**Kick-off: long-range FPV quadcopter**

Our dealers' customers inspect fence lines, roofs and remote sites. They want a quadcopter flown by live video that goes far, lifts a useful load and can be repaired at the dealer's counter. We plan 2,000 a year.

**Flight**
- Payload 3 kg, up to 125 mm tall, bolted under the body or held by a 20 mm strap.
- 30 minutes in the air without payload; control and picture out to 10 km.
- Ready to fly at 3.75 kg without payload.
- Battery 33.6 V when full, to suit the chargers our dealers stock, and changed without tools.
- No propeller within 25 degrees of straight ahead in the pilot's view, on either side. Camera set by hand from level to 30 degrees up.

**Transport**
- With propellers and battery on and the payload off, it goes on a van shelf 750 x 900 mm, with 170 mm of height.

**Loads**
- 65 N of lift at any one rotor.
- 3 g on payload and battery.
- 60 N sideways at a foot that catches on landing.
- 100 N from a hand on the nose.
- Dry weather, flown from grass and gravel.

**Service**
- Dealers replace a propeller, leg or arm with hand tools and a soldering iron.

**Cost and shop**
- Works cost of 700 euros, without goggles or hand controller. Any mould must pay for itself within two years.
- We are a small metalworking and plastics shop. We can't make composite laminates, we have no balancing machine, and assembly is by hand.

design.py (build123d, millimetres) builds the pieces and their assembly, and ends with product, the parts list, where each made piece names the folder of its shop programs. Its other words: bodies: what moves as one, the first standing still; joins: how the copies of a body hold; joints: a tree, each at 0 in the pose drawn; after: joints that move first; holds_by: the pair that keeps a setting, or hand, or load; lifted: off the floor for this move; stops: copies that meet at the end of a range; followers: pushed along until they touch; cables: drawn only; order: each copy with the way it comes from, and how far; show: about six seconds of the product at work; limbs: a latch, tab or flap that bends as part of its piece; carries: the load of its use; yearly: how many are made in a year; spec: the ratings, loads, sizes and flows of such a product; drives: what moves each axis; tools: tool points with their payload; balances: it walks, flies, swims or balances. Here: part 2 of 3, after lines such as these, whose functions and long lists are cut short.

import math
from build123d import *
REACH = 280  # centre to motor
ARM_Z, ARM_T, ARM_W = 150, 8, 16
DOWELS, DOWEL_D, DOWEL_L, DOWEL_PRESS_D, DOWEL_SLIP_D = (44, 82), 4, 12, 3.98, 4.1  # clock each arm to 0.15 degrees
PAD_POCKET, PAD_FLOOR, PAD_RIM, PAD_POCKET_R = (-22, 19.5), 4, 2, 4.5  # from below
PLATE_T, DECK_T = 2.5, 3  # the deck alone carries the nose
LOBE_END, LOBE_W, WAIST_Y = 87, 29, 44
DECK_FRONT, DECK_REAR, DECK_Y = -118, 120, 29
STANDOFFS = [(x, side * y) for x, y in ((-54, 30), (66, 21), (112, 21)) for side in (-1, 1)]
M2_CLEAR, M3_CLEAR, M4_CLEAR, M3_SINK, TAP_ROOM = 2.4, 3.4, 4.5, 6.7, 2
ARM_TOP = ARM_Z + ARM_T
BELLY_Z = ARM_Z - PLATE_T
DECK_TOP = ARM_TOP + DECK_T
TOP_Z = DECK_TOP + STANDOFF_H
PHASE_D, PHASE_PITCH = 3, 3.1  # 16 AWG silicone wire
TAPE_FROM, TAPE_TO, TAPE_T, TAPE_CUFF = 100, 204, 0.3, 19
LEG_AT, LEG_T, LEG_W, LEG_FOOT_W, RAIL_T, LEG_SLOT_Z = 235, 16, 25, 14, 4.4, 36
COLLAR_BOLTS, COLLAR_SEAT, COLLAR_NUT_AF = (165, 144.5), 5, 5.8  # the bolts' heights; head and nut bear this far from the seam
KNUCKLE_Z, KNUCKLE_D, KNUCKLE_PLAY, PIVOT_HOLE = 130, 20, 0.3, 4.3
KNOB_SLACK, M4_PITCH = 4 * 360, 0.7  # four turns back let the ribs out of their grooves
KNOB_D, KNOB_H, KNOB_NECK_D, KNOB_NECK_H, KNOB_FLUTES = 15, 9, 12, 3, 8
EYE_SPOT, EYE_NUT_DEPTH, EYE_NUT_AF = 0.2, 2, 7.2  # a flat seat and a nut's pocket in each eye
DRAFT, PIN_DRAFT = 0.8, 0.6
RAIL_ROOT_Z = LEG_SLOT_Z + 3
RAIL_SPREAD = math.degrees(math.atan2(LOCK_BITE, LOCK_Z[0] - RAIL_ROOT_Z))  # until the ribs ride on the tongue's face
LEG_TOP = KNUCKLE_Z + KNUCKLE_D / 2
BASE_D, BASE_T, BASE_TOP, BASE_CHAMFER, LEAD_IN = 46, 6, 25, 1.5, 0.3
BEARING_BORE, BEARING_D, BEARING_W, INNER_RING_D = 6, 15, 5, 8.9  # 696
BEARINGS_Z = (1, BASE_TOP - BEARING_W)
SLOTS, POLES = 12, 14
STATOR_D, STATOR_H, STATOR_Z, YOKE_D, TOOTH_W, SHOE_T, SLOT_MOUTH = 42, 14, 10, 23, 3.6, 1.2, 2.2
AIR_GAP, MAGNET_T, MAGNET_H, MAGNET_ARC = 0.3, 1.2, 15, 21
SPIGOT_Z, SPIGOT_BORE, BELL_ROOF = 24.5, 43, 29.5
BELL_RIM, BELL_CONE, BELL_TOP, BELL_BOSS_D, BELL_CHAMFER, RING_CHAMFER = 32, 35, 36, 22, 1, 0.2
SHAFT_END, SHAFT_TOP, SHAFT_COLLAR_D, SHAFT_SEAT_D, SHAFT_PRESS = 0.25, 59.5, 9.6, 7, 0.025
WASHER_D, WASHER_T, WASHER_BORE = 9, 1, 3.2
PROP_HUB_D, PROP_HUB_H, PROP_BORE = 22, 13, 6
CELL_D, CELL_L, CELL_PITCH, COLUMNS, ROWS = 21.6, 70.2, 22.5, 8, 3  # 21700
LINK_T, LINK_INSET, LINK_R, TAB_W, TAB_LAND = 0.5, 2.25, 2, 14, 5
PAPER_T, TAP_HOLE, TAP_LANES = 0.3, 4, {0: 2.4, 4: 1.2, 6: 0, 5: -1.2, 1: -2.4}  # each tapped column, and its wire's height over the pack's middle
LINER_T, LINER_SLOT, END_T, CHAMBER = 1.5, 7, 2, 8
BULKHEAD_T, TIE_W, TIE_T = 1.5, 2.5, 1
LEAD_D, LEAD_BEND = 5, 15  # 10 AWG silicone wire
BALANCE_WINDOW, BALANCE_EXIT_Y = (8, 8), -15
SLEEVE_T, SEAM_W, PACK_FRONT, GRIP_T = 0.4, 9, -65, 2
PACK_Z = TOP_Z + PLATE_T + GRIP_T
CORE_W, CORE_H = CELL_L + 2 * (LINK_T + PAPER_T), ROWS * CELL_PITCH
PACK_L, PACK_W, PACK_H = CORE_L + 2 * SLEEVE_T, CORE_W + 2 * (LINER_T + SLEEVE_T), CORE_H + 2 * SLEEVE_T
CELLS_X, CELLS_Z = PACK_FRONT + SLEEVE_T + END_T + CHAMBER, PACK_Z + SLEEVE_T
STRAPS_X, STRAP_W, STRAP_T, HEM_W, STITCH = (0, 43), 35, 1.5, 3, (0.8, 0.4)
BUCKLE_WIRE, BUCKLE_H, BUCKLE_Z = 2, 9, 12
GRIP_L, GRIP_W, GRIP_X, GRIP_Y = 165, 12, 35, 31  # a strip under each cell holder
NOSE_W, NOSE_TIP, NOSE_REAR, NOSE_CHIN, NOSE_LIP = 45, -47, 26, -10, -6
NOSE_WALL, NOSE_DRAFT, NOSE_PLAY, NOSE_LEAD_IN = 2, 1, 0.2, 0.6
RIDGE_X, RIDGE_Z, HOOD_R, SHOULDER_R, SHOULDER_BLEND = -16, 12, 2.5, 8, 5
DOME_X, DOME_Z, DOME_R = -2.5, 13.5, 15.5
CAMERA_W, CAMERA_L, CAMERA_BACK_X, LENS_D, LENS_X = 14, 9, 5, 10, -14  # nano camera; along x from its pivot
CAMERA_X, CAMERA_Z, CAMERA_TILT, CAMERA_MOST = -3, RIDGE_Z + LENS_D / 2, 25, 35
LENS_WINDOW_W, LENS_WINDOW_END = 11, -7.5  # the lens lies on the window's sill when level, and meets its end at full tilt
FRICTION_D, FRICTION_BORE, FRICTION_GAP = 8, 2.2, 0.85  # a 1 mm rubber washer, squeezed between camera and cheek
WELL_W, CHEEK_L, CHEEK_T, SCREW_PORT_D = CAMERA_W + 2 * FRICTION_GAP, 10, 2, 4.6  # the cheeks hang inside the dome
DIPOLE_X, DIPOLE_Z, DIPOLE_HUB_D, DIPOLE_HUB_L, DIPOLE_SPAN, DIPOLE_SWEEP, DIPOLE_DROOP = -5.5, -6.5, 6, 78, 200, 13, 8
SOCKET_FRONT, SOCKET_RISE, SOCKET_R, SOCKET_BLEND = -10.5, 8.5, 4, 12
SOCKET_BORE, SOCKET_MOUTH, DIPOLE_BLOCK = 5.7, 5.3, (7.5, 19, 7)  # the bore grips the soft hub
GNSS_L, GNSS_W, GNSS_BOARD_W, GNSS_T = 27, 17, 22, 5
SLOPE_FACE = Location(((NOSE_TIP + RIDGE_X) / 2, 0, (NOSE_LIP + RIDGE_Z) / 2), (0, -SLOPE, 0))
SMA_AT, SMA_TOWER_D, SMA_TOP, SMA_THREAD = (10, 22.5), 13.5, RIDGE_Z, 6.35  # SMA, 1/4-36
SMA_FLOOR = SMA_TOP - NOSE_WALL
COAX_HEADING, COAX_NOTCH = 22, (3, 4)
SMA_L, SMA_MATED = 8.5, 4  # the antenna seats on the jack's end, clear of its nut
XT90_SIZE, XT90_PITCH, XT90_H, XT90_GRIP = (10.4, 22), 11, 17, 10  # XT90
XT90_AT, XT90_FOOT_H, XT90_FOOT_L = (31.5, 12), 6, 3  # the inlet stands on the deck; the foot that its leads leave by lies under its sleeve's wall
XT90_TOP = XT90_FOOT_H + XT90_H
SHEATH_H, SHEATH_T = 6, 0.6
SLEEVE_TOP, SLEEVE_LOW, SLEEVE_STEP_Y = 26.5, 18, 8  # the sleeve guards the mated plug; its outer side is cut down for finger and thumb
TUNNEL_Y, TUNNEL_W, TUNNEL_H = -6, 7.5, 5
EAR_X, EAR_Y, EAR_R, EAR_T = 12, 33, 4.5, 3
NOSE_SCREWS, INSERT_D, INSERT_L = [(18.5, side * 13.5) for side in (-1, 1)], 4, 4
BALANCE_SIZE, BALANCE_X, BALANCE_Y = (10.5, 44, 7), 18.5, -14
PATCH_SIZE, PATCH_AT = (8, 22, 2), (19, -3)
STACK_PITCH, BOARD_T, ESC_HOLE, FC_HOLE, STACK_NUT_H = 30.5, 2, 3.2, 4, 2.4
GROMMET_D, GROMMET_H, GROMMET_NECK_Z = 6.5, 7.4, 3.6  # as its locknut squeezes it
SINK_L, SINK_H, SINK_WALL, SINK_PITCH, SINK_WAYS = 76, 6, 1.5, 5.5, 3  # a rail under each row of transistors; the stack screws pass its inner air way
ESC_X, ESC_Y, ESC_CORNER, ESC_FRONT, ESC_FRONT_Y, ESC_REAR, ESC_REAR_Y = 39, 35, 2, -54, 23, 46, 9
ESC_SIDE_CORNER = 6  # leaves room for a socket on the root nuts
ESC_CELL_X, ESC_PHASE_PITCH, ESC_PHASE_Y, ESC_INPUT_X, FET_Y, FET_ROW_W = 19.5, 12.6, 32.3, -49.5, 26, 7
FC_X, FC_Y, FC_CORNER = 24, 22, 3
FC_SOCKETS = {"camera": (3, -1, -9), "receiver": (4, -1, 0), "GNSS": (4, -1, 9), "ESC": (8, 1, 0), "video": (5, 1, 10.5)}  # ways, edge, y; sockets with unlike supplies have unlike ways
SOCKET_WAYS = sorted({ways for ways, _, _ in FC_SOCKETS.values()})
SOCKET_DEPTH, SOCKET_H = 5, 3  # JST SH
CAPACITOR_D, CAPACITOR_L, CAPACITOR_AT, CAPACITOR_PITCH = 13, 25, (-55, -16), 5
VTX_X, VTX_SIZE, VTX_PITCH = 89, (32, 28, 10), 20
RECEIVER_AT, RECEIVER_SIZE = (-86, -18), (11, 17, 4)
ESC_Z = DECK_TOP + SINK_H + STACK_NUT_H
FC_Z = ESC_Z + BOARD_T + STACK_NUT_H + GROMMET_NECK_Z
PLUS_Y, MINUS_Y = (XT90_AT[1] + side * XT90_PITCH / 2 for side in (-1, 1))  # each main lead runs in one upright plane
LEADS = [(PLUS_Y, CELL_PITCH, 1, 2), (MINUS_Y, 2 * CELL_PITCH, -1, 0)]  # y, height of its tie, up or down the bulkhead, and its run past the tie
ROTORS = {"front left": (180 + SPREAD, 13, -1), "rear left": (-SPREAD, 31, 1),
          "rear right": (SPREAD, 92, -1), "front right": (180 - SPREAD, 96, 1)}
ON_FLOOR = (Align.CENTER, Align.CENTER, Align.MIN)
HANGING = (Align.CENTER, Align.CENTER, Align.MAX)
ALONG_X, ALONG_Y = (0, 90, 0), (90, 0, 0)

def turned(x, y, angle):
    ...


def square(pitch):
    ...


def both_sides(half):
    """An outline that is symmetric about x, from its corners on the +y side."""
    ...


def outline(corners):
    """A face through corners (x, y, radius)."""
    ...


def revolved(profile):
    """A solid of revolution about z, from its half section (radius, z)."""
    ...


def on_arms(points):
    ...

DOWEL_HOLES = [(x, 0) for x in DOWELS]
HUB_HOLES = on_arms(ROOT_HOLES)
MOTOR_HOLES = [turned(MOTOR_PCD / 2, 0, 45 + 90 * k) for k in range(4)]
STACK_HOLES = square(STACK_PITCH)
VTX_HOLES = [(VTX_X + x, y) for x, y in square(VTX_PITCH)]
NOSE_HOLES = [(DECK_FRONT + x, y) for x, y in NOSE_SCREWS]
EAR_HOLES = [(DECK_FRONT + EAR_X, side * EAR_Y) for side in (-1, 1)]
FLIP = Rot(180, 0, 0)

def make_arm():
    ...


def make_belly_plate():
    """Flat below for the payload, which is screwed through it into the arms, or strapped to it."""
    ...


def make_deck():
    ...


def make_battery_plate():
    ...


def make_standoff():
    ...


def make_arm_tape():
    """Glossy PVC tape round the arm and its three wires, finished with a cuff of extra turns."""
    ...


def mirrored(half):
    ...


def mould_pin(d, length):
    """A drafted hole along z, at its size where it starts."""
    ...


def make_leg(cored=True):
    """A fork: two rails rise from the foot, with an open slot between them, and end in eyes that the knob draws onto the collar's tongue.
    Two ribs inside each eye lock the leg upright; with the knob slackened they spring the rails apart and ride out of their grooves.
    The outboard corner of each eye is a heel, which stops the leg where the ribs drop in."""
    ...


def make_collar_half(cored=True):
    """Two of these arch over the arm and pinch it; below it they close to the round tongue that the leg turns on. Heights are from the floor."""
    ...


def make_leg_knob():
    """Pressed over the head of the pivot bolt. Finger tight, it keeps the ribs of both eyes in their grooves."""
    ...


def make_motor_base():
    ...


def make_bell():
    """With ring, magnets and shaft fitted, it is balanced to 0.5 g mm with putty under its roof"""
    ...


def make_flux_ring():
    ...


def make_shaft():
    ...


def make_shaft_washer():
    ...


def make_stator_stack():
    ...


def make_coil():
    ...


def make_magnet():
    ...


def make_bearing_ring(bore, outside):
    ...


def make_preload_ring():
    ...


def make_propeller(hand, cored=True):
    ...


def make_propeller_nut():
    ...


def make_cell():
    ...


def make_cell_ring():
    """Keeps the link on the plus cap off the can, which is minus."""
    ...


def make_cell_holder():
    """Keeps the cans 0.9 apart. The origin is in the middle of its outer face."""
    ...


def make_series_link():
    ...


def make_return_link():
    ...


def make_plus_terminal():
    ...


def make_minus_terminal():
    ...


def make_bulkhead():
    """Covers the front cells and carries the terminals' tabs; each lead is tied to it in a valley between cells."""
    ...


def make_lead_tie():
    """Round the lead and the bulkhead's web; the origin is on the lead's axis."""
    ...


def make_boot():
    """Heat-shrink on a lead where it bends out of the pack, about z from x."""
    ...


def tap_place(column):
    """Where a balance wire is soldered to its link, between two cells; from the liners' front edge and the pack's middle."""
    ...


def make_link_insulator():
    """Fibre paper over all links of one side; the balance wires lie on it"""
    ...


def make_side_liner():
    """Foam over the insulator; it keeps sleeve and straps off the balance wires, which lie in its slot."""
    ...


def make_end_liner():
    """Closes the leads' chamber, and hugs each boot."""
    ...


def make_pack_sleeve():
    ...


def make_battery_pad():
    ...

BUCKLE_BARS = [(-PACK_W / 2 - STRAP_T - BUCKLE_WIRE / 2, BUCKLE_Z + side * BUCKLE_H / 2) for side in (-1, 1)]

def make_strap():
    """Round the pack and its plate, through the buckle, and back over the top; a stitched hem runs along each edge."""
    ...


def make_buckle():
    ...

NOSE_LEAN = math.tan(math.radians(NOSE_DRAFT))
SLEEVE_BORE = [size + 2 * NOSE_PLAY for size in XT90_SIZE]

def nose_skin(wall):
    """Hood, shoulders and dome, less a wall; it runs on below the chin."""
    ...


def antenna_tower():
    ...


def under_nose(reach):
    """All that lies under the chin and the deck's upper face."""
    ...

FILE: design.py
def nose_outside():
    half, tower = NOSE_W / 2 - 1, antenna_tower()
    with BuildPart() as nose:
        add(nose_skin(0))
        add(tower)
        with BuildSketch():  # ears for the two front screws
            add(outline(both_sides([(0, half, 0), (EAR_X - EAR_R, EAR_Y + EAR_R, EAR_R), (EAR_X + EAR_R, EAR_Y + EAR_R, EAR_R), (2 * EAR_X, half, 0)])))
        extrude(amount=EAR_T, dir=(0, 0, 1), taper=NOSE_DRAFT)
        with BuildPart():  # the power inlet's sleeve
            with BuildSketch(Plane.XY.offset(SLEEVE_TOP)):
                with Locations(XT90_AT):
                    RectangleRounded(*(size + 2 * NOSE_WALL for size in SLEEVE_BORE), 1 + NOSE_WALL)
            extrude(amount=SLEEVE_TOP, dir=(0, 0, -1), taper=-NOSE_DRAFT)
            with BuildSketch(Plane.YZ):
                add(outline([(SLEEVE_STEP_Y - 1, SLEEVE_TOP + 1, 0), (SLEEVE_STEP_Y + 1, SLEEVE_LOW, 2), (NOSE_W, SLEEVE_LOW, 0), (NOSE_W, SLEEVE_TOP + 1, 0)]))
            extrude(amount=NOSE_W, both=True, mode=Mode.SUBTRACT)
        with BuildPart() as sockets:  # for the dipole
            with BuildSketch(Plane.XY.offset(NOSE_CHIN)):
                with Locations((SOCKET_FRONT, 0)):
                    Rectangle(1 - SOCKET_FRONT, DIPOLE_HUB_L, align=(Align.MIN, Align.CENTER))
            extrude(amount=SOCKET_RISE, taper=NOSE_DRAFT)
            fillet(sockets.edges().filter_by(Axis.Y).group_by(Axis.Z)[-1].sort_by(Axis.X)[0], SOCKET_R)
        with BuildSketch(Plane.XY.offset(NOSE_CHIN)):  # webs that blend them into the hood
            start, edge = SOCKET_FRONT - SOCKET_BLEND - 1, NOSE_W / 2 - 0.4
            add(outline(both_sides([(start, edge, 0), (SOCKET_FRONT + 0.4, edge, SOCKET_BLEND), (SOCKET_FRONT + 0.4, edge + SOCKET_BLEND + 1, 0), (DIPOLE_X, edge + SOCKET_BLEND + 1, 0)])))
        extrude(amount=NOSE_WALL, dir=(0, 0, 1), taper=NOSE_DRAFT)
        add(under_nose(DIPOLE_HUB_L), mode=Mode.SUBTRACT)
    return nose.part


def nose_room():
    """All that is hollow from below"""
    tower, cheek_foot = antenna_tower(), CAMERA_Z - CHEEK_L / 2
    with BuildPart() as room:
        add(nose_skin(NOSE_WALL))
        add(tower, mode=Mode.SUBTRACT)
        with Locations(*NOSE_SCREWS):  # bosses for the inserts
            Cone(INSERT_D, INSERT_D + NOSE_LEAN * RIDGE_Z, RIDGE_Z, align=ON_FLOOR, mode=Mode.SUBTRACT)
            Cylinder(INSERT_D / 2, INSERT_L + 2, align=ON_FLOOR)
            Cone(INSERT_D / 2, INSERT_D / 2 - NOSE_LEAN * RIDGE_Z, RIDGE_Z - NOSE_WALL - 0.5, align=ON_FLOOR)
            Cone(INSERT_D / 2 + LEAD_IN, INSERT_D / 2, LEAD_IN, align=ON_FLOOR)
        with BuildPart(mode=Mode.SUBTRACT) as cheeks:
            with BuildSketch(Plane.XY.offset(cheek_foot)):
                with Locations((CAMERA_X, 0)), GridLocations(0, WELL_W + CHEEK_T, 1, 2):
                    Rectangle(CHEEK_L, CHEEK_T - CHEEK_L * math.tan(math.radians(PIN_DRAFT)))
            extrude(amount=DOME_R, taper=-PIN_DRAFT)
            chamfer(cheeks.edges().filter_by(Axis.X).group_by(Axis.Z)[0].sort_by(Axis.Y)[1:3], NOSE_LEAD_IN)
        with BuildSketch(Plane.XY.offset(SMA_FLOOR)):  # the antenna jack's hexagon can't turn
            with Locations(SMA_AT):
                RegularPolygon(4 + NOSE_PLAY, 6, major_radius=False)
        extrude(amount=SMA_FLOOR + 1, dir=(0, 0, -1), taper=-PIN_DRAFT)
        with Locations(Pos(*SMA_AT, SMA_TOP + 1) * FLIP):
            add(mould_pin(SMA_THREAD + 2 * NOSE_PLAY, SMA_TOP))
        with Locations(*[Pos(EAR_X, side * EAR_Y, EAR_T + 1) * FLIP for side in (-1, 1)]):
            add(mould_pin(M3_CLEAR, EAR_T + 2))
        with BuildSketch(Plane.XY.offset(SLEEVE_TOP + 1)):  # the inlet goes in from below
            with Locations(XT90_AT):
                RectangleRounded(*SLEEVE_BORE, 1)
        extrude(amount=SLEEVE_TOP + 2, dir=(0, 0, -1), taper=-PIN_DRAFT)
        for place, length, (width, height) in ((Pos(XT90_AT), XT90_SIZE[0], (SLEEVE_BORE[1] - 2, XT90_FOOT_H)),  # notches for its foot, the antenna's lead and the signal leads
                                               (Location(SMA_AT, COAX_HEADING), SMA_TOWER_D + 1, COAX_NOTCH), (Pos(NOSE_REAR - 2 * NOSE_WALL, TUNNEL_Y), 3 * NOSE_WALL, (TUNNEL_W, TUNNEL_H))):
            with BuildSketch(Plane(place * Plane.YZ.location)):
                add(outline(mirrored([(width / 2 + 3 * NOSE_LEAN * height, -1, 0), (width / 2, height, 0)])))
            extrude(amount=length)
        with BuildSketch(Plane.XZ):  # the dipole snaps in from below
            with Locations((DIPOLE_X, DIPOLE_Z)):
                Circle(SOCKET_BORE / 2)
                add(outline(mirrored([(SOCKET_MOUTH / 2 + 1, NOSE_CHIN - DIPOLE_Z - 1, 0), (SOCKET_MOUTH / 2 + 0.05, -2.2, 0), (SOCKET_MOUTH / 2, 0, 0)])))
        extrude(amount=DIPOLE_HUB_L / 2 + 1, both=True)
    return room.part


def nose_windows():
    """For the lens, and for the satellite receiver's patch."""
    front, rear = ((SLOPE_FACE * Pos(side * (GNSS_L / 2 + NOSE_PLAY), 0, -depth)).position for side, depth in ((-1, 0), (1, NOSE_WALL)))
    with BuildPart() as windows:
        with BuildSketch(Plane.XY.offset(RIDGE_Z)):
            add(outline(both_sides([(DOME_X - DOME_R - 1, LENS_WINDOW_W / 2, 0), (LENS_WINDOW_END, LENS_WINDOW_W / 2, LENS_WINDOW_W / 2 - 0.5)])))
        extrude(amount=DOME_Z + DOME_R, taper=-NOSE_DRAFT)
        with BuildSketch(Plane.XY.offset(NOSE_LIP - 1)):
            with Locations(((front.X + rear.X) / 2, 0)):
                RectangleRounded(rear.X - front.X, GNSS_W + 2 * NOSE_PLAY, 1)
        extrude(amount=RIDGE_Z - NOSE_LIP, taper=-PIN_DRAFT)
    return windows.part


def pivot_core(side, length=DOME_R):
    """The hole in a cheek, and the port in the dome that its screw goes in by."""
    cheek = Plane((CAMERA_X, side * (WELL_W / 2 + CHEEK_T), CAMERA_Z), z_dir=(0, side, 0))
    with BuildPart() as core:
        with Locations(cheek.offset(-CHEEK_T - 0.5)):
            add(mould_pin(M2_CLEAR, CHEEK_T + 1))
        with Locations(cheek):
            add(mould_pin(SCREW_PORT_D, length))
    return core.part


def make_nose_mount():
    with BuildPart() as nose:
        add(nose_outside())
        for hollow in (nose_room(), nose_windows(), pivot_core(-1), pivot_core(1)):
            add(hollow, mode=Mode.SUBTRACT)
    return nose.part


def make_camera():
    """Looks along -x; the origin is on its pivot."""
    with BuildPart() as camera:
        with Locations((CAMERA_BACK_X - CAMERA_L / 2, 0)):
            Box(CAMERA_L, CAMERA_W, CAMERA_W)
        fillet(camera.edges().filter_by(Axis.X), 2)
        with Locations(Plane.YZ.offset(LENS_X)):
            Cylinder(LENS_D / 2, -LENS_X, align=ON_FLOOR)
            Cone(LENS_D / 2 - 1, 2, 0.8, align=ON_FLOOR, mode=Mode.SUBTRACT)
        with Locations((0, CAMERA_W / 2), (0, -CAMERA_W / 2)):
            Cylinder(1, 8, rotation=ALONG_Y, mode=Mode.SUBTRACT)  # M2
    return camera.part


def make_friction_ring():
    with BuildPart() as ring:
        Cylinder(FRICTION_D / 2, 1)
        Hole(FRICTION_BORE / 2)
    return ring.part


def make_gnss_receiver():
    """Its patch stands in the hood's window; its board is bonded under the hood."""
    with BuildPart() as module:
        with BuildSketch():
            RectangleRounded(GNSS_L, GNSS_W, 1.5)
        extrude(amount=-NOSE_WALL)
        with BuildSketch(Plane.XY.offset(-NOSE_WALL)):
            RectangleRounded(GNSS_L, GNSS_BOARD_W, 1)
        extrude(amount=NOSE_WALL - GNSS_T)
        with Locations((-3, 2)):
            Cylinder(1, 0.4, align=ON_FLOOR)  # feed pin of the patch
    return module.part


def make_dipole():
    whip = (DIPOLE_SPAN - DIPOLE_HUB_L) / 2 / math.cos(math.radians(DIPOLE_SWEEP))
    with BuildPart() as dipole:
        Cylinder(DIPOLE_HUB_D / 2, DIPOLE_HUB_L, rotation=ALONG_Y)
        Box(*DIPOLE_BLOCK)
        for side in (-1, 1):
            with Locations(Plane((0, side * (DIPOLE_HUB_L / 2 - 0.5), 0), z_dir=(*turned(0, side, -side * DIPOLE_SWEEP), -math.tan(math.radians(DIPOLE_DROOP))))):
                Cylinder(0.9, whip, align=ON_FLOOR)
                with Locations((0, 0, whip)):
                    Cylinder(1.7, 20, align=HANGING)
    return dipole.part


def make_antenna_jack():
    with BuildPart() as jack:
        with BuildSketch():
            RegularPolygon(4, 6, major_radius=False)
        extrude(amount=1 - SMA_FLOOR)
        Cylinder(SMA_THREAD / 2, SMA_L, align=ON_FLOOR)
    return jack.part


def make_jack_nut():
    with BuildPart() as nut:
        with BuildSketch():
            RegularPolygon(4, 6, major_radius=False)
        extrude(amount=2)
        Hole(SMA_THREAD / 2)
    return nut.part


def make_video_antenna():
    with BuildPart() as antenna:
        add(revolved([(0, 0), (5.5, 0), (5.5, 6), (8, 9), (8, 18), (0, 18)]))
        fillet(antenna.edges().sort_by(Axis.Z)[-1], 3)
        Cylinder(SMA_THREAD / 2, SMA_MATED, align=ON_FLOOR, mode=Mode.SUBTRACT)
    return antenna.part


def xt90_section(less):
    x, y = XT90_SIZE[0] / 2 - less, XT90_SIZE[1] / 2 - less
    return outline([(-x, -y, 1), (x, -y, 1), (x, y - 3, 0), (x - 3, y, 0), (3 - x, y, 0), (-x, y - 3, 0)])


def make_power_inlet():
    """The aircraft's half of the keyed main plug. A right-angle cover shuts in its solder cups and leads its wires aft."""
    with BuildPart() as inlet:
        extrude(xt90_section(0), XT90_TOP)
        with BuildSketch(Plane.XY.offset(XT90_TOP)):
            add(xt90_section(1))
        extrude(amount=-11, mode=Mode.SUBTRACT)
        Box(XT90_SIZE[0] / 2 + XT90_FOOT_L, XT90_SIZE[1] - 2, XT90_FOOT_H, align=(Align.MIN, Align.CENTER, Align.MIN))
    return inlet.part


def make_power_plug():
    with BuildPart() as plug:
        extrude(xt90_section(0), XT90_GRIP)
        extrude(xt90_section(0.98), -10.5)  # its sprung contacts grip like a light press fit
    return plug.part


def make_plug_sheath():
    """Shuts in the solder cups of the pack's plug; the origin is on the plug's back."""
    with BuildPart() as sheath:
        with BuildSketch(Plane.XY.offset(SHEATH_T)):
            add(xt90_section(0))
            offset(amount=SHEATH_T)
        extrude(amount=-SHEATH_H - SHEATH_T)
        extrude(xt90_section(0), -SHEATH_H, mode=Mode.SUBTRACT)
        with GridLocations(0, XT90_PITCH, 1, 2):
            Hole(LEAD_D / 2 + NOSE_PLAY)
    return sheath.part


def make_balance_plug():
    with BuildPart() as plug:
        Box(*BALANCE_SIZE, align=ON_FLOOR)
        fillet(plug.edges().filter_by(Axis.Y), 1.5)
    return plug.part


def make_plug_patch():
    with BuildPart() as patch:
        Box(*PATCH_SIZE, align=ON_FLOOR)
    return patch.part


# ---------------------------------------------------------------- boards and radios
def board(corners, hole):
    with BuildPart() as blank:
        with BuildSketch():
            add(outline(both_sides(corners)))
        extrude(amount=BOARD_T)
        with Locations(*STACK_HOLES):
            Hole(hole / 2)
    return blank.part


def make_speed_controller():
    return board([(ESC_FRONT, ESC_FRONT_Y, ESC_CORNER), (-ESC_X, ESC_FRONT_Y, 1), (-ESC_X, ESC_Y, ESC_SIDE_CORNER),
                  (ESC_X, ESC_Y, ESC_SIDE_CORNER), (ESC_X, ESC_REAR_Y, 1), (ESC_REAR, ESC_REAR_Y, ESC_CORNER)], ESC_HOLE)


def make_flight_controller():
    return board([(-FC_X, FC_Y, FC_CORNER), (FC_X, FC_Y, FC_CORNER)], FC_HOLE)


def sink_section():
    """From the middle of its inner air way, on the deck."""
    with BuildSketch() as section:
        with Locations(((SINK_WAYS - 1) * SINK_PITCH / 2, SINK_H / 2)):
            RectangleRounded(SINK_WAYS * SINK_PITCH + SINK_WALL, SINK_H, 0.4)
            with GridLocations(SINK_PITCH, 0, SINK_WAYS, 1):
                RectangleRounded(SINK_PITCH - SINK_WALL, SINK_H - 2 * SINK_WALL, 0.5, mode=Mode.SUBTRACT)
    return section.sketch


def make_heat_sink():
    """Leads the transistors' heat into the deck and the arms, which stand in the rotors' wash."""
    section = sink_section()
    with BuildPart() as sink:
        with BuildSketch(Plane.YZ):
            add(section)
        extrude(amount=SINK_L / 2, both=True)
        with GridLocations(STACK_PITCH, 0, 2, 1):
            Hole(ESC_HOLE / 2)
    return sink.part


def make_thermal_pad():
    with BuildPart() as pad:
        Box(SINK_L, FET_ROW_W, STACK_NUT_H, align=ON_FLOOR)
    return pad.part


def make_socket(ways):
    """Opens toward +x; the origin is under its mouth."""
    with BuildPart() as socket:
        Box(SOCKET_DEPTH, ways + 2, SOCKET_H, align=(Align.MAX, Align.CENTER, Align.MIN))
        with Locations((0, 0, SOCKET_H / 2)):
            Box(6, ways + 0.6, 2, mode=Mode.SUBTRACT)
    return socket.part


def make_signal_plug(ways):
    with BuildPart() as plug:
        with Locations((-0.5, 0)):
            Box(5, ways + 0.64, 2)  # its sprung contacts grip like a light press fit
        with Locations((1.25, 0)):
            Box(1.5, ways + 2, 2.8)
    return plug.part


def make_grommet():
    neck, top, rim = GROMMET_NECK_Z, GROMMET_NECK_Z + BOARD_T, GROMMET_D / 2
    return revolved([(1.5, 0), (rim, 0), (rim, neck), (FC_HOLE / 2, neck), (FC_HOLE / 2, top), (rim, top), (rim - 0.5, GROMMET_H), (1.5, GROMMET_H)])


def make_capacitor():
    with BuildPart() as can:
        Cylinder(CAPACITOR_D / 2, CAPACITOR_L, align=HANGING)
        fillet(can.edges().filter_by(GeomType.CIRCLE), 0.8)
    return can.part


def make_video_transmitter():
    length, width, height = VTX_SIZE
    with BuildPart() as unit:
        with BuildSketch():
            RectangleRounded(length, width, 2)
        extrude(amount=height)
        with Locations((0, 0, height)), GridLocations(0, 3.5, 1, 7):  # cooling fins
            Box(length, 2, 3, align=HANGING, mode=Mode.SUBTRACT)
        with Locations(*square(VTX_PITCH)):
            Cylinder(1.5, 6, align=ON_FLOOR, mode=Mode.SUBTRACT)  # M3
    return unit.part


def make_receiver():
    with BuildPart() as unit:
        Box(*RECEIVER_SIZE, align=ON_FLOOR)
        fillet(unit.edges().filter_by(Axis.Y), 1)
    return unit.part


# ---------------------------------------------------------------- standard fasteners
def make_screw(d, length, button=False):
    """ISO 4762, or ISO 7380 with a button head."""
    head, high, key = {(2, False): (3.8, 2, 1.5), (3, False): (5.5, 3, 2.5), (4, False): (7, 4, 3), (3, True): (5.7, 1.65, 2), (4, True): (7.6, 2.2, 2.5)}[d, button]
    crown = [(head / 2, 0.15 * high), (0.45 * head, 0.45 * high), (0.34 * head, 0.8 * high), (0.21 * head, high)] if button else [(head / 2, 0.9 * high), (0.45 * head, high)]
    with BuildPart() as screw:
        add(revolved([(0, -length), (0.38 * d, -length), (d / 2, 0.12 * d - length), (d / 2, 0), (head / 2, 0), *crown, (0, high)]))
        with BuildSketch(Plane.XY.offset(high)):
            RegularPolygon(key / 2, 6, major_radius=False)
        extrude(amount=-0.55 * high, mode=Mode.SUBTRACT)
    return screw.part

def make_countersunk_screw(length):
    """ISO 10642 M3."""
    with BuildPart() as screw:
        add(revolved([(0, -length), (1.2, -length), (1.5, 0.3 - length), (1.5, 1.5 - M3_SINK / 2), (M3_SINK / 2, 0), (0, 0)]))
        with BuildSketch():
            RegularPolygon(1, 6, major_radius=False)
        extrude(amount=-1.3, mode=Mode.SUBTRACT)
    return screw.part


def make_nut(d, locking=True):
    """ISO 10511, or the plain ISO 4032."""
    flats, body, high = {3: (5.5, 2.4, 4), 4: (7, 3.2, 5)}[d]
    with BuildPart() as nut:
        with BuildSketch():
            RegularPolygon(flats / 2, 6, major_radius=False)
        extrude(amount=body)
        if locking:
            with Locations((0, 0, body)):
                Cone(0.47 * flats, 0.4 * flats, high - body, align=ON_FLOOR)
        Hole(d / 2)
    return nut.part


def make_dowel():
    """ISO 2338."""
    with BuildPart() as pin:
        Cylinder(DOWEL_D / 2, DOWEL_L, align=ON_FLOOR)
        chamfer(pin.edges().filter_by(GeomType.CIRCLE), 0.4)
    return pin.part


def make_insert():
    with BuildPart() as insert:
        Cylinder(INSERT_D / 2, INSERT_L, align=HANGING)
        Hole(1.5)
    return insert.part


# ---------------------------------------------------------------- places
ARMS = [Rot(0, 0, heading) for heading, _, _ in ROTORS.values()]
MOTORS = [arm * Pos(REACH, 0, ARM_TOP) for arm in ARMS]
PROPELLERS = [(Location((*turned(REACH, 0, heading), ARM_TOP + BELL_TOP), phase), hand) for heading, phase, hand in ROTORS.values()]
LEGS = [arm * Pos(LEG_AT, 0, 0) for arm in ARMS]
KNUCKLES = [leg * Pos(0, 0, KNUCKLE_Z) for leg in LEGS]
NOSE = Pos(DECK_FRONT, 0, DECK_TOP)
CAMERA = NOSE * Pos(CAMERA_X, 0, CAMERA_Z)
INLET = NOSE * Pos(XT90_AT)
SINKS = [Rot(0, 0, turn) * Pos(0, STACK_PITCH / 2, DECK_TOP) for turn in (0, 180)]
TO_RIGHT, TO_LEFT = Rot(-90, 0, 0), Rot(90, 0, 0)  # turn z to +y, to -y
SOCKETS = [(Location((edge * FC_X, y, FC_Z + BOARD_T), 90 - 90 * edge), ways) for ways, edge, y in FC_SOCKETS.values()] + [(Pos(ESC_REAR, 0, ESC_Z + BOARD_T), 8)]


def cell_place(column, row):
    """From the plus terminal, the groups of three run aft along the bottom and back along the top, turned end for end in turn."""
    upper = row == 2 or row == 1 and column % 2 == 0
    plus_right = column // 2 % 2 == (1 if upper else 0)
    return Pos(CELLS_X + (column + 0.5) * CELL_PITCH, 0, CELLS_Z + (row + 0.5) * CELL_PITCH) * (TO_RIGHT if plus_right else TO_LEFT)


def link_place(side, column, lower=False):
    place = Pos(CELLS_X + column * CELL_PITCH, side * (CELL_L + LINK_T) / 2 + LINK_T / 2, CELLS_Z) * TO_LEFT
    return place * Location((4 * CELL_PITCH, CORE_H), 180) if lower else place


def cover_place(side, y, thick):
    """Of a flat cover whose middle plane lies y beside the pack's."""
    return Pos(PACK_FRONT + SLEEVE_T, side * y + thick / 2, PACK_Z + PACK_H / 2) * TO_LEFT


def boot_place(y, tie, way, run):
    return Plane((LEAD_X - LEAD_BEND, y, CELLS_Z + tie + way * run), x_dir=(0, 0, way), z_dir=(0, way, 0)).location


LEAD_X = CELLS_X - BULKHEAD_T - LINK_T - LEAD_D / 2
LINKS = [(-1, 0, False), (1, 2, False), (-1, 4, False), (-1, 4, True), (1, 2, True), (-1, 0, True)]  # side, first column, lower

if __name__ == "__main__":
    arm, tape, leg, collar, standoff = make_arm(), make_arm_tape(), make_leg(), make_collar_half(), make_standoff()
    base, bell, ring, shaft, washer = make_motor_base(), make_bell(), make_flux_ring(), make_shaft(), make_shaft_washer()
    stator, coil, magnet, o_ring = make_stator_stack(), make_coil(), make_magnet(), make_preload_ring()
    inner, outer = make_bearing_ring(BEARING_BORE, INNER_RING_D), make_bearing_ring(INNER_RING_D + 0.2, BEARING_D)
    propellers, prop_nut = {hand: make_propeller(hand) for hand in (-1, 1)}, make_propeller_nut()
    cell, series, liner, strap, buckle = make_cell(), make_series_link(), make_side_liner(), make_strap(), make_buckle()
    cell_ring, holder, paper, tie, boot, grip = make_cell_ring(), make_cell_holder(), make_link_insulator(), make_lead_tie(), make_boot(), make_battery_pad()
    sink, thermal_pad, grommet, insert, dowel = make_heat_sink(), make_thermal_pad(), make_grommet(), make_insert(), make_dowel()
    sockets, plugs = ({ways: make(ways) for ways in SOCKET_WAYS} for make in (make_socket, make_signal_plug))
    knob = make_leg_knob()
    collar_bolt, camera_screw, motor_screw, leg_bolt = make_screw(3, 16), make_screw(2, 6), make_screw(4, 10), make_screw(4, 35)
    shaft_screw, plate_screw, ear_screw, stack_screw = (make_screw(3, length, button=True) for length in (6, 8, 12, 28))
    top_screw, root_bolt, friction_ring = make_countersunk_screw(8), make_countersunk_screw(20), make_friction_ring()
    locknut, leg_nut, stack_nut = make_nut(3), make_nut(4), make_nut(3, locking=False)
    assembly = Compound(children=[
        Pos(0, 0, ARM_TOP) * make_deck(),  # Deck-1
        Pos(0, 0, BELLY_Z) * make_belly_plate(),  # Belly plate-1
        Pos(0, 0, TOP_Z) * make_battery_plate(),  # Battery plate-1
        *[place * Pos(0, 0, ARM_Z) * arm for place in ARMS],  # Arm
        *[Pos(x, y, ARM_Z) * dowel for x, y in on_arms(DOWEL_HOLES)],  # Dowel
        *[place * Pos(TAPE_FROM, 0, ARM_Z) * tape for place in ARMS],  # Arm tape
        *[Pos(x, y, BELLY_Z) * FLIP * root_bolt for x, y in HUB_HOLES],  # Root bolt
        *[Pos(x, y, DECK_TOP) * locknut for x, y in HUB_HOLES],  # Root nut
        *[Pos(x, y, DECK_TOP) * standoff for x, y in STANDOFFS],  # Standoff
        *[Pos(x, y, ARM_TOP) * FLIP * plate_screw for x, y in STANDOFFS + VTX_HOLES + NOSE_HOLES],  # Deck screw
        *[Pos(x, y, TOP_Z + PLATE_T) * top_screw for x, y in STANDOFFS],  # Top screw
        *[place * leg for place in LEGS],  # Leg
        *[place * Rot(0, 0, turn) * collar for place in LEGS for turn in (0, 180)],  # Collar half
        *[place * Pos(0, -COLLAR_SEAT, z) * TO_LEFT * collar_bolt for place in LEGS for z in COLLAR_BOLTS],  # Collar bolt
        *[place * Pos(0, COLLAR_SEAT, z) * TO_RIGHT * locknut for place in LEGS for z in COLLAR_BOLTS],  # Collar nut
        *[place * TO_LEFT * Pos(0, 0, LEG_W / 2 - EYE_SPOT) * knob for place in KNUCKLES],  # Leg knob
        *[place * TO_LEFT * Pos(0, 0, LEG_W / 2 - EYE_SPOT + KNOB_NECK_H) * leg_bolt for place in KNUCKLES],  # Leg bolt
        *[place * TO_RIGHT * Pos(0, 0, LEG_W / 2 - EYE_NUT_DEPTH) * leg_nut for place in KNUCKLES],  # Leg nut
        *[place * base for place in MOTORS],  # Motor base
        *[place * Pos(x, y, -PAD_FLOOR) * FLIP * motor_screw for place in MOTORS for x, y in MOTOR_HOLES],  # Motor screw
        *[place * Pos(0, 0, z) * outer for place in MOTORS for z in BEARINGS_Z],  # Bearing outer ring
        *[place * Pos(0, 0, z) * inner for place in MOTORS for z in BEARINGS_Z],  # Bearing inner ring
        *[place * Pos(0, 0, STATOR_Z) * stator for place in MOTORS],  # Stator stack
        *[place * Location((0, 0, STATOR_Z + STATOR_H / 2), 360 / SLOTS * k) * coil for place in MOTORS for k in range(SLOTS)],  # Coil
        *[place * bell for place in MOTORS],  # Bell
        *[place * ring for place in MOTORS],  # Flux ring
        *[place * Location((0, 0, SPIGOT_Z), 360 / POLES * k - MAGNET_ARC / 2) * magnet for place in MOTORS for k in range(POLES)],  # Magnet
        *[place * shaft for place in MOTORS],  # Shaft
        *[place * Pos(0, 0, (SHAFT_END + BEARINGS_Z[0]) / 2) * o_ring for place in MOTORS],  # Preload ring
        *[place * Pos(0, 0, SHAFT_END - WASHER_T) * washer for place in MOTORS],  # Shaft washer
        *[place * Pos(0, 0, SHAFT_END - WASHER_T) * FLIP * shaft_screw for place in MOTORS],  # Shaft screw
        *[place * propellers[hand] for place, hand in PROPELLERS if hand < 0],  # Propeller CW
        *[place * propellers[hand] for place, hand in PROPELLERS if hand > 0],  # Propeller CCW
        *[place * Pos(0, 0, PROP_HUB_H) * prop_nut for place, _ in PROPELLERS],  # Propeller nut
        *[Pos(x, y, ARM_TOP) * FLIP * stack_screw for x, y in STACK_HOLES],  # Stack screw
        *[place * sink for place in SINKS],  # Heat sink
        *[place * Pos(0, FET_Y - STACK_PITCH / 2, SINK_H) * thermal_pad for place in SINKS],  # Thermal pad
        *[Pos(x, y, z) * stack_nut for z in (ESC_Z - STACK_NUT_H, ESC_Z + BOARD_T) for x, y in STACK_HOLES],  # Stack nut
        *[Pos(x, y, FC_Z - GROMMET_NECK_Z) * grommet for x, y in STACK_HOLES],  # Grommet
        *[Pos(x, y, FC_Z - GROMMET_NECK_Z + GROMMET_H) * locknut for x, y in STACK_HOLES],  # Stack locknut
        Pos(0, 0, ESC_Z) * make_speed_controller(),  # Speed controller-1
        Pos(0, 0, FC_Z) * make_flight_controller(),  # Flight controller-1
        *[place * sockets[ways] for place, ways in SOCKETS if ways == 3],  # Socket 3 way
        *[place * sockets[ways] for place, ways in SOCKETS if ways == 4],  # Socket 4 way
        *[place * sockets[ways] for place, ways in SOCKETS if ways == 5],  # Socket 5 way
        *[place * sockets[ways] for place, ways in SOCKETS if ways == 8],  # Socket 8 way
        *[place * Pos(0, 0, SOCKET_H / 2) * plugs[ways] for place, ways in SOCKETS if ways == 3],  # Plug 3 way
        *[place * Pos(0, 0, SOCKET_H / 2) * plugs[ways] for place, ways in SOCKETS if ways == 4],  # Plug 4 way
        *[place * Pos(0, 0, SOCKET_H / 2) * plugs[ways] for place, ways in SOCKETS if ways == 5],  # Plug 5 way
        *[place * Pos(0, 0, SOCKET_H / 2) * plugs[ways] for place, ways in SOCKETS if ways == 8],  # Plug 8 way
        Location((*CAPACITOR_AT, DECK_TOP + CAPACITOR_D / 2), ALONG_X) * make_capacitor(),  # Capacitor-1
        Pos(VTX_X, 0, DECK_TOP) * make_video_transmitter(),  # Video transmitter-1
        Pos(*RECEIVER_AT, DECK_TOP) * make_receiver(),  # Receiver-1
        NOSE * make_nose_mount(),  # Nose mount-1
        *[NOSE * Pos(x, y) * FLIP * insert for x, y in NOSE_SCREWS],  # Insert
        *[Pos(x, y, DECK_TOP + EAR_T) * ear_screw for x, y in EAR_HOLES],  # Ear screw
        *[Pos(x, y, ARM_TOP) * FLIP * locknut for x, y in EAR_HOLES],  # Ear nut
        CAMERA * Rot(0, CAMERA_TILT, 0) * make_camera(),  # Camera-1
        *[CAMERA * turn * Pos(0, 0, (CAMERA_W + FRICTION_GAP) / 2) * friction_ring for turn in (TO_LEFT, TO_RIGHT)],  # Friction ring
        *[CAMERA * turn * Pos(0, 0, WELL_W / 2 + CHEEK_T) * camera_screw for turn in (TO_LEFT, TO_RIGHT)],  # Camera screw
        NOSE * SLOPE_FACE * make_gnss_receiver(),  # GNSS receiver-1
        NOSE * Pos(DIPOLE_X, 0, DIPOLE_Z) * make_dipole(),  # Dipole-1
        NOSE * Pos(*SMA_AT, SMA_FLOOR) * make_antenna_jack(),  # Antenna jack-1
        NOSE * Pos(*SMA_AT, SMA_TOP) * make_jack_nut(),  # Jack nut-1
        NOSE * Pos(*SMA_AT, SMA_FLOOR + SMA_L - SMA_MATED) * make_video_antenna(),  # Video antenna-1
        INLET * make_power_inlet(),  # Power inlet-1
        INLET * Pos(0, 0, XT90_TOP) * make_power_plug(),  # Power plug-1
        INLET * Pos(0, 0, XT90_TOP + XT90_GRIP) * make_plug_sheath(),  # Plug sheath-1
        NOSE * Pos(*PATCH_AT, RIDGE_Z) * make_plug_patch(),  # Plug patch-1
        NOSE * Pos(BALANCE_X, BALANCE_Y, RIDGE_Z + PATCH_SIZE[2]) * make_balance_plug(),  # Balance plug-1
        *[Pos(GRIP_X, side * GRIP_Y, TOP_Z + PLATE_T) * grip for side in (-1, 1)],  # Battery pad
        *[Pos(CELLS_X + COLUMNS * CELL_PITCH / 2, 0, CELLS_Z + CORE_H / 2) * turn * Pos(0, 0, CELL_L / 2) * holder for turn in (TO_LEFT, TO_RIGHT)],  # Cell holder
        *[cell_place(column, row) * cell for column in range(COLUMNS) for row in range(ROWS)],  # Cell
        *[cell_place(column, row) * Pos(0, 0, CELL_L / 2) * cell_ring for column in range(COLUMNS) for row in range(ROWS)],  # Cell ring
        *[link_place(*where) * series for where in LINKS],  # Series link
        link_place(1, COLUMNS - 2) * make_return_link(),  # Return link-1
        link_place(1, 0) * make_plus_terminal(),  # Plus terminal-1
        link_place(1, 0) * make_minus_terminal(),  # Minus terminal-1
        Plane.YZ.location * Pos(0, CELLS_Z, CELLS_X - BULKHEAD_T) * make_bulkhead(),  # Bulkhead-1
        *[Pos(LEAD_X, y, CELLS_Z + height) * tie for y, height, _, _ in LEADS],  # Lead tie
        boot_place(*LEADS[0]) * boot,  # Plus boot-1
        boot_place(*LEADS[1]) * boot,  # Minus boot-1
        *[cover_place(side, (CORE_W - PAPER_T) / 2, PAPER_T) * paper for side in (-1, 1)],  # Link insulator
        *[cover_place(side, (CORE_W + LINER_T) / 2, LINER_T) * liner for side in (-1, 1)],  # Side liner
        Plane.YZ.location * Pos(0, PACK_Z + PACK_H / 2, PACK_FRONT + SLEEVE_T) * make_end_liner(),  # End liner-1
        Pos(PACK_FRONT + PACK_L / 2, 0, PACK_Z + PACK_H / 2) * make_pack_sleeve(),  # Pack sleeve-1
        *[Pos(x, 0, TOP_Z) * strap for x in STRAPS_X],  # Strap
        *[Pos(x, BUCKLE_BARS[0][0], TOP_Z + BUCKLE_Z) * TO_LEFT * buckle for x in STRAPS_X],  # Buckle
    ])


# ---------------------------------------------------------------- wiring under the pack
WIRE_COLOURS = {"black": "#181818", "red": "#d8262c", "grey": "#8c8c8c", "white": "#dcdcdc", "yellow": "#c8a428"}


def cable(d, colour, *points, last="frame"):
    """A cable through points, each with the way it runs there."""
    bodies = ["frame"] * (len(points) - 1) + [last]
    return {"d": d, "finish": f"{WIRE_COLOURS[colour]} plastic", "through": [[body, list(at), list(way)] for body, (at, way) in zip(bodies, points)]}


AFT, FORWARD, RIGHT, LEFT, UP, DOWN = (1, 0, 0), (-1, 0, 0), (0, 1, 0), (0, -1, 0), (0, 0, 1), (0, 0, -1)
ESC_TOP, PLUG_Z = ESC_Z + BOARD_T, FC_Z + BOARD_T + SOCKET_H / 2
SENSE_D, SIGNAL_D, COAX_D = 1.1, 0.9, 1.8  # 26 AWG; 28 AWG; RG178


def phase_wire(heading, k):
    """From its pad on the speed controller, along the arm and through the collar, to the coils."""
    out = turned(1, 0, heading)
    fore, side = math.copysign(1, out[0]), math.copysign(1, out[1])
    across, z = -fore * side * k * PHASE_PITCH, ARM_TOP + PHASE_D / 2 + 0.05

    def on_arm(radius, height, climb=0):
        return (*turned(radius, across, heading), height), (*out, climb)

    pad = (fore * (ESC_CELL_X + k * ESC_PHASE_PITCH), side * ESC_PHASE_Y, ESC_TOP + PHASE_D / 2)
    return cable(PHASE_D, "black", (pad, (fore * (0.6 - 0.4 * k), side, 0)), on_arm(66, ESC_TOP + 0.5, -0.2), on_arm(LOBE_END - 1, DECK_TOP + 3.5, -0.45),
                 on_arm(TAPE_FROM + 1, z), on_arm(LEG_AT, z), on_arm(REACH - 26, z), on_arm(REACH - 15, ARM_TOP + 6.5, 1))


def swing(start, way, toward, turn, radius):
    """Points on an arc that leaves start along way and curves toward another direction."""
    start, way, toward, steps = Vector(start), Vector(way), Vector(toward).normalized(), math.ceil(turn / 45)
    return [(tuple(start + (way * sin + toward * (1 - cos)) * radius), tuple(way * cos + toward * sin)) for cos, sin in (turned(1, 0, a) for a in (turn * k / steps for k in range(steps + 1)))]


def pack_lead(colour, y, tie, way, run):
    """From its tab along the bulkhead, through its tie and its boot, and in a loop forward and down into the plug."""
    plug, onward = Vector(DECK_FRONT + XT90_AT[0], y, DECK_TOP + XT90_TOP + XT90_GRIP), (0, 0, way)
    out = swing((LEAD_X, y, CELLS_Z + tie + way * run), onward, FORWARD, 90, LEAD_BEND)
    lean = math.degrees(math.asin((out[-1][0][2] - plug.Z - LEAD_BEND) / (2 * LEAD_BEND)))
    cos, sin = turned(1, 0, lean)
    rise = swing(plug, UP, FORWARD, lean, LEAD_BEND)
    loop = swing(*rise[-1], (cos, 0, sin), 90 + lean, LEAD_BEND)
    back = [(at, tuple(-Vector(heading))) for at, heading in [*rise[:-1], *loop][::-1]]
    return cable(LEAD_D, colour, ((LEAD_X, y, CELLS_Z + tie - way * (LINK_INSET + TAB_W - 3)), onward), *out, *back)


def inlet_lead(colour, y):
    """From the inlet's foot to its pad under the speed controller."""
    foot = DECK_FRONT + XT90_AT[0] + XT90_SIZE[0] / 2 + XT90_FOOT_L
    return cable(LEAD_D, colour, ((foot, y, DECK_TOP + XT90_FOOT_H / 2), AFT), ((ESC_INPUT_X, y, ESC_Z - LEAD_D / 2), AFT))


def balance_wire(k, side, column):
    """From a link, forward over the insulator, across the bulkhead behind the main leads, and round to its place in the balance plug."""
    (x, tap), middle, pin = tap_place(column), PACK_Z + PACK_H / 2, BALANCE_Y + 2.5 * (k - 4)
    x, y, z, inward = PACK_FRONT + SLEEVE_T + x, side * (CORE_W + LINER_T) / 2, middle + TAP_LANES[column], (0, 0, -math.copysign(1, tap))
    across, window, close = (0, -side, 0), BALANCE_EXIT_Y + 1.5 * side, CELLS_X - BULKHEAD_T - SENSE_D / 2 - 0.1
    return cable(SENSE_D, "red" if k % 4 == 0 else "black", ((x, y - side * 0.4, middle + tap), inward), *swing((x, y, z - 4 * inward[2]), inward, FORWARD, 90, 4),
                 *swing((CELLS_X - BULKHEAD_T, y, z), FORWARD, across, 90, 4), *[((close, MINUS_Y + 4, z), across)] * (side > 0),
                 *swing((close, window + side * 4, z), across, FORWARD, 90, 4), ((PACK_FRONT, window, z), FORWARD),
                 ((PACK_FRONT - 11 - z + middle, (window + pin) / 2, z - 16), (-0.2, (pin - window) / 30, -1)),
                 ((PACK_FRONT - 16, pin, TOP_Z + 1), (-0.2, 0, -1)), ((DECK_FRONT + BALANCE_X + BALANCE_SIZE[0] / 2, pin, DECK_TOP + RIDGE_Z + PATCH_SIZE[2] + BALANCE_SIZE[2] / 2), FORWARD))


def signal_lead(name, *points, last="frame", winding=False):
    """To a socket of the flight controller; cores a millimetre apart, from pin 1: supply, ground, then the signals."""
    ways, edge, _ = FC_SOCKETS[name]
    colours = ["red", "black", "yellow", "white", *["grey"] * 4][:ways]
    rows = [(Vector(at), Vector(way[1], -way[0]).normalized() if winding else Vector(0, edge), way) for at, way in points]
    return [cable(SIGNAL_D, colour, *((at + across * (k - (ways - 1) / 2), way) for at, across, way in rows), last=last) for k, colour in enumerate(colours)]


def to_socket(name):
    _, edge, y = FC_SOCKETS[name]
    return (edge * (FC_X + 2), y, PLUG_Z), (-edge, 0, 0)


def tunnel(lane, z=1.3):
    return [((DECK_FRONT + x, TUNNEL_Y + lane, DECK_TOP + z), AFT) for x in (NOSE_REAR - 12, NOSE_REAR + 12)]


BALANCE_TAPS = [(1, 1), (-1, 1), (1, 5), (-1, 5), (1, 6), (-1, 4), (1, 4), (-1, 0), (1, 0)]  # side and column, from plus down to minus
CAMERA_BACK = (CAMERA * Rot(0, CAMERA_TILT, 0) * Pos(CAMERA_BACK_X, TUNNEL_Y / 2, -2)).position
GNSS_BACK = (NOSE * SLOPE_FACE * Pos(GNSS_L / 4, TUNNEL_Y / 2, -GNSS_T)).position
RECEIVER_Z, VTX_FRONT = DECK_TOP + RECEIVER_SIZE[2] / 2, VTX_X - VTX_SIZE[0] / 2
COAX_Y, COAX_Z = (STACK_PITCH - SINK_PITCH - SINK_WALL) / 2 - COAX_D, DECK_TOP + 1.2  # along the deck, inboard of the heat sink
SLEEVE_SIDE = XT90_AT[1] + SLEEVE_BORE[1] / 2 + NOSE_WALL + NOSE_LEAN * SLEEVE_TOP

# Pack rail, 33.6 V full: cells (135 A), 10 AWG leads, XT90-S (90 A), speed controller with its capacitor and surge diode. Pulling the plug cuts the drives.
#   The current limit holds the mean over 0.2 s to 90 A. There is no main fuse, whose opening would drop the aircraft; before release, one that only a short opens must go into the plus lead, inside the pack.
#   The flight controller reads the pack's voltage and lands before the cells run flat. The charger balances them by the nine-wire lead.
# Motors, 33 A lasting and 60 A peak each: a bridge of twelve 60 V 100 A transistors in pairs, its own shunt that trips it at 60 A, and three 16 AWG wires.
#   Comparators on the back-EMF and its star point stand for an encoder, and the bridge brakes. At the lasting rating the board loses about 24 W, through two heat sinks.
# Eight-way lead, speed to flight controller: pack rail (0.35 A, fused at 1 A), ground, current signal, telemetry and four throttle lines.
# 10 V, 0.6 A, converter on the flight controller: video transmitter (five-way lead with video, control and a second ground; coax to the antenna jack).
# 5 V, 0.5 A, converter on the flight controller: camera (three-way lead), receiver and GNSS (four-way leads with a serial port each).
# 3.3 V, regulators on each board: processors, gyro, barometer, log memory, current amplifier. Disarm and failsafe come by the receiver.
CABLES = [
    *[phase_wire(heading, k) for heading, _, _ in ROTORS.values() for k in (-1, 0, 1)],
    pack_lead("red", *LEADS[0]),
    pack_lead("black", *LEADS[1]),
    *[balance_wire(k, *tap) for k, tap in enumerate(BALANCE_TAPS)],
    inlet_lead("red", PLUS_Y),
    inlet_lead("black", MINUS_Y),
    *[cable(0.8, colour, ((CAPACITOR_AT[0], CAPACITOR_AT[1] + pole * CAPACITOR_PITCH / 2, DECK_TOP + CAPACITOR_D / 2), AFT),
            ((ESC_INPUT_X, CAPACITOR_AT[1] + pole * CAPACITOR_PITCH / 2, ESC_Z), (1, 0, 1))) for colour, pole in (("red", 1), ("black", -1))],
    *signal_lead("ESC", *swing((ESC_REAR + 2, 0, ESC_TOP + SOCKET_H / 2), AFT, UP, 180, (FC_Z - ESC_Z) / 2), to_socket("ESC")),
    *signal_lead("video", ((VTX_FRONT + 6, -VTX_SIZE[1] / 2, DECK_TOP + 4), LEFT), ((74, -32, DECK_TOP + 7), (-0.7, -1, 0.3)), ((60, -41, DECK_TOP + 12), (-1, 0, 0.3)),
                 ((51, -28, DECK_TOP + 17), (0, 1, 0.2)), ((56, 2, PLUG_Z + 2), RIGHT), ((46, FC_SOCKETS["video"][2], PLUG_Z + 1), FORWARD), to_socket("video"), winding=True),  # its slack hangs out at the left
    *signal_lead("receiver", ((RECEIVER_AT[0], RECEIVER_AT[1] + 6, DECK_TOP + RECEIVER_SIZE[2]), (0, 0.2, 1)), ((-68, -6, PLUG_Z - 2), (1, 0.3, 0.2)), to_socket("receiver")),
    *signal_lead("GNSS", (GNSS_BACK, (1, 0, -0.8)), ((DECK_FRONT - 1, TUNNEL_Y + 1.5, DECK_TOP + 1.3), AFT), *tunnel(1.5), ((-60, -3.5, PLUG_Z - 6), (1, 0.1, 0.6)), to_socket("GNSS")),
    *signal_lead("camera", (to_socket("camera")[0], FORWARD), ((-55, -7, PLUG_Z - 4), (-1, 0, -0.4)), (tunnel(0, 3.5)[1][0], FORWARD),
                 (tunnel(0, 3.5)[0][0], FORWARD), (CAMERA_BACK, (-0.8, 0, 1)), last="camera"),
    cable(1.1, "black", ((DECK_FRONT + DIPOLE_X, TUNNEL_Y - 2.4, DECK_TOP + DIPOLE_Z + DIPOLE_BLOCK[2] / 2), UP), ((DECK_FRONT - 1, TUNNEL_Y - 2.4, DECK_TOP + 2), AFT), tunnel(-2.4)[0],
          ((DECK_FRONT + NOSE_REAR, TUNNEL_Y - 2.4, DECK_TOP + 1.3), AFT), ((RECEIVER_AT[0], RECEIVER_AT[1] + RECEIVER_SIZE[1] / 2, RECEIVER_Z), (1, -0.6, 0))),
    cable(COAX_D, "black", *(((NOSE * Location(SMA_AT, COAX_HEADING) * Pos(along, 0, 2)).position, (*turned(1, 0, COAX_HEADING), 0)) for along in (3, 9)),
          *(((x, SLEEVE_SIDE + 1.5, COAX_Z), AFT) for x in (DECK_FRONT + NOSE_REAR + 2, -65)), ((STANDOFFS[1][0], 19, COAX_Z), (0.6, -1, 0)),
          *(((side * (SINK_L / 2 + 3), COAX_Y, COAX_Z), AFT) for side in (-1, 1)), ((VTX_FRONT, 11, DECK_TOP + 3), AFT)),
]

# ---------------------------------------------------------------- what holds what, and in what order
def copies(name, count, group=0):
    """The copies of a piece in one group of that many."""
    return [f"{name}-{group * count + k + 1}" for k in range(count)]


def put(names, way=None, travel=40, **more):
    return {"put": names if isinstance(names, list) else [names], **({"from": list(way), "travel": travel} if way else {}), **more}


def propeller_name(k):
    return f"Propeller {'CCW' if PROPELLERS[k][1] > 0 else 'CW'}-{k // 2 + 1}"


def rotor_body(k):
    return [*(f"{name}-{k + 1}" for name in ("Bell", "Flux ring", "Shaft", "Preload ring", "Shaft washer", "Shaft screw", "Propeller nut")),
            *copies("Magnet", POLES, k), *copies("Bearing inner ring", 2, k), propeller_name(k)]


def leg_bodies(k, name):
    return {f"{name} leg": [f"Leg-{k + 1}", f"Leg nut-{k + 1}"], f"{name} knob": [f"Leg bolt-{k + 1}", f"Leg knob-{k + 1}"]}


def rail_name(k, side):
    return f"{'nut' if side > 0 else 'knob'} side rail {k + 1}"


def rail_limb(k, name, side):
    """A rail springs outward from the end of the slot, once the knob is slack. The nut goes with its eye."""
    return {"name": rail_name(k, side), "of": f"Leg-{k + 1}", "box": [[-KNUCKLE_D, min(0, side * LEG_W), RAIL_ROOT_Z], [KNUCKLE_D, max(0, side * LEG_W), LEG_TOP + 1]],
            "at": list((LEGS[k] * Pos(0, side * LEG_FOOT_W / 2, RAIL_ROOT_Z)).position), "axis": list(-side * LEGS[k].x_axis.direction),
            "range": [0, round(RAIL_SPREAD, 1)], "after": {f"{name} knob": KNOB_SLACK}, **({"with": [f"Leg nut-{k + 1}"]} if side > 0 else {})}


def motor_joins(k):
    base, stator, bell, ring, shaft = (f"{name}-{k + 1}" for name in ("Motor base", "Stator stack", "Bell", "Flux ring", "Shaft"))
    return [[stator, base, "glue"], [shaft, bell, "press"], [ring, bell, "glue"], [f"Arm tape-{k + 1}", f"Arm-{k + 1}", "glue"],
            *([coil, stator, "tie"] for coil in copies("Coil", SLOTS, k)), *([magnet, ring, "glue"] for magnet in copies("Magnet", POLES, k)),
            *([outer, base, "press"] for outer in copies("Bearing outer ring", 2, k)), *([dowel, f"Arm-{k + 1}", "press"] for dowel in copies("Dowel", 2, k))]


def arm_steps(k):
    n, (lower, upper) = k + 1, ([f"Bearing {ring} ring-{2 * k + j}" for ring in ("outer", "inner")] for j in (1, 2))
    return [
        {"group": f"stator {n}", "steps": [put(f"Stator stack-{n}"), put(copies("Coil", SLOTS, k), in_place="wound")]},
        {"group": f"rotor {n}", "steps": [put(f"Bell-{n}"), put(f"Shaft-{n}", DOWN), put(f"Flux ring-{n}", DOWN), put(copies("Magnet", POLES, k), DOWN)]},
        {"group": f"motor {n}", "steps": [put(f"Motor base-{n}"), put(lower, DOWN), put(upper, UP), put(f"@stator {n}", UP), put(f"@rotor {n}", UP),
                                           put(f"Preload ring-{n}", DOWN), put(f"Shaft washer-{n}", DOWN), put(f"Shaft screw-{n}", DOWN)]},
        {"group": f"arm {n}", "steps": [put(f"Arm-{n}"), put(copies("Dowel", 2, k), DOWN), put(f"@motor {n}", UP), put(copies("Motor screw", 4, k), DOWN)]}]


def leg_steps(k):
    n, heading = k + 1, list(ROTORS.values())[k][0]
    nut_side, head_side = ((*turned(0, side, heading), 0) for side in (1, -1))
    return [put(f"Collar half-{2 * k + 1}", nut_side), put(f"Collar half-{2 * k + 2}", head_side), put(copies("Collar nut", 2, k), nut_side), put(copies("Collar bolt", 2, k), head_side),
            put(f"Leg-{n}", DOWN), put(f"Leg nut-{n}", nut_side),
            {"group": f"knob {n}", "steps": [put(f"Leg knob-{n}"), put(f"Leg bolt-{n}", head_side)]}, put(f"@knob {n}", head_side)]


def linked_cells(column, lower):
    """The six cells under a series link."""
    places = [(1, 1), (3, 1), *((k, 0) for k in range(4))] if lower else [(0, 1), (2, 1), *((k, 2) for k in range(4))]
    return [f"Cell-{(column + c) * ROWS + r + 1}" for c, r in places]


WELDS = {**{f"Series link-{k + 1}": linked_cells(column, lower) for k, (_, column, lower) in enumerate(LINKS)},
         "Return link-1": copies("Cell", 2 * ROWS, COLUMNS // 2 - 1), "Plus terminal-1": ["Cell-1", "Cell-4", "Cell-5"], "Minus terminal-1": ["Cell-2", "Cell-3", "Cell-6"]}
LOCKED = [*zip(copies("Shaft screw", 4), copies("Shaft", 4)), *((screw, f"Motor base-{k + 1}") for k in range(4) for screw in copies("Motor screw", 4, k)),
          *((screw, "Camera-1") for screw in copies("Camera screw", 2)), *zip(copies("Top screw", 6), copies("Standoff", 6)),
          *zip(copies("Deck screw", 12), [*copies("Standoff", 6), *["Video transmitter-1"] * 4, *copies("Insert", 2)])]
PLUS_WAYS = [round(cell_place(column, row).z_axis.direction.Y) for column in range(COLUMNS) for row in range(ROWS)]
SOCKET_NAMES = [f"{ways} way-{[w for _, w in SOCKETS[:k + 1]].count(ways)}" for k, (_, ways) in enumerate(SOCKETS)]
FC_FRONT, FC_REAR = SOCKET_NAMES[:3], SOCKET_NAMES[3:]
UNDER_SLOPE = tuple(-SLOPE_FACE.z_axis.direction)
LEG_JOINTS = [f"{name} knuckle" for name in ROTORS]


def made(folder, material, finish, **more):
    return {"folder": folder, "material": material, "finish": finish, **more}


def bought(name, finish, material, grams, **more):
    return {"bought": name, "finish": finish, "material": material, "grams": grams, **more}


def thread(d, pitch, start, end, male=False):
    return {"male": male, "d": d, "pitch": pitch, "from": list(start), "to": list(end)}


BLACK, ANODISED, LEG_GREY = "#1c1c1c plastic", "black anodised", "#b4b4b0 plastic"
KV, RATED_AMPS, PEAK_AMPS, FULL_VOLTS, MEAN_VOLTS = 450, 33, 60, 33.6, 28.8
PAYLOAD_KG, PEAK_THRUST = 3, 65
TORQUE_PER_AMP = 60 / (2 * math.pi * KV)
SHOW_TURN = 720

product = {
    "name": "13-inch long-range FPV quadcopter",
    "yearly": 2000,
    "pieces": {
        "Deck": made("deck", "aluminium 6061-T6", ANODISED),
        "Belly plate": made("belly_plate", "aluminium 6061-T6", ANODISED),
        "Battery plate": made("battery_plate", "aluminium 6061-T6", ANODISED),
        "Arm": made("arm", "aluminium 7075-T6", ANODISED),
        "Standoff": made("standoff", "aluminium 6061-T6", ANODISED),
        "Leg": made("leg", "PA6-GF30", LEG_GREY),
        "Collar half": made("collar_half", "PA6-GF30", LEG_GREY),
        "Nose mount": made("nose_mount", "PA6-GF30", BLACK),
        "Motor base": made("motor_base", "aluminium 7075-T6", ANODISED),
        "Bell": made("bell", "aluminium 7075-T6", ANODISED),
        "Flux ring": made("flux_ring", "mild steel S235", "#1c1c1c paint"),
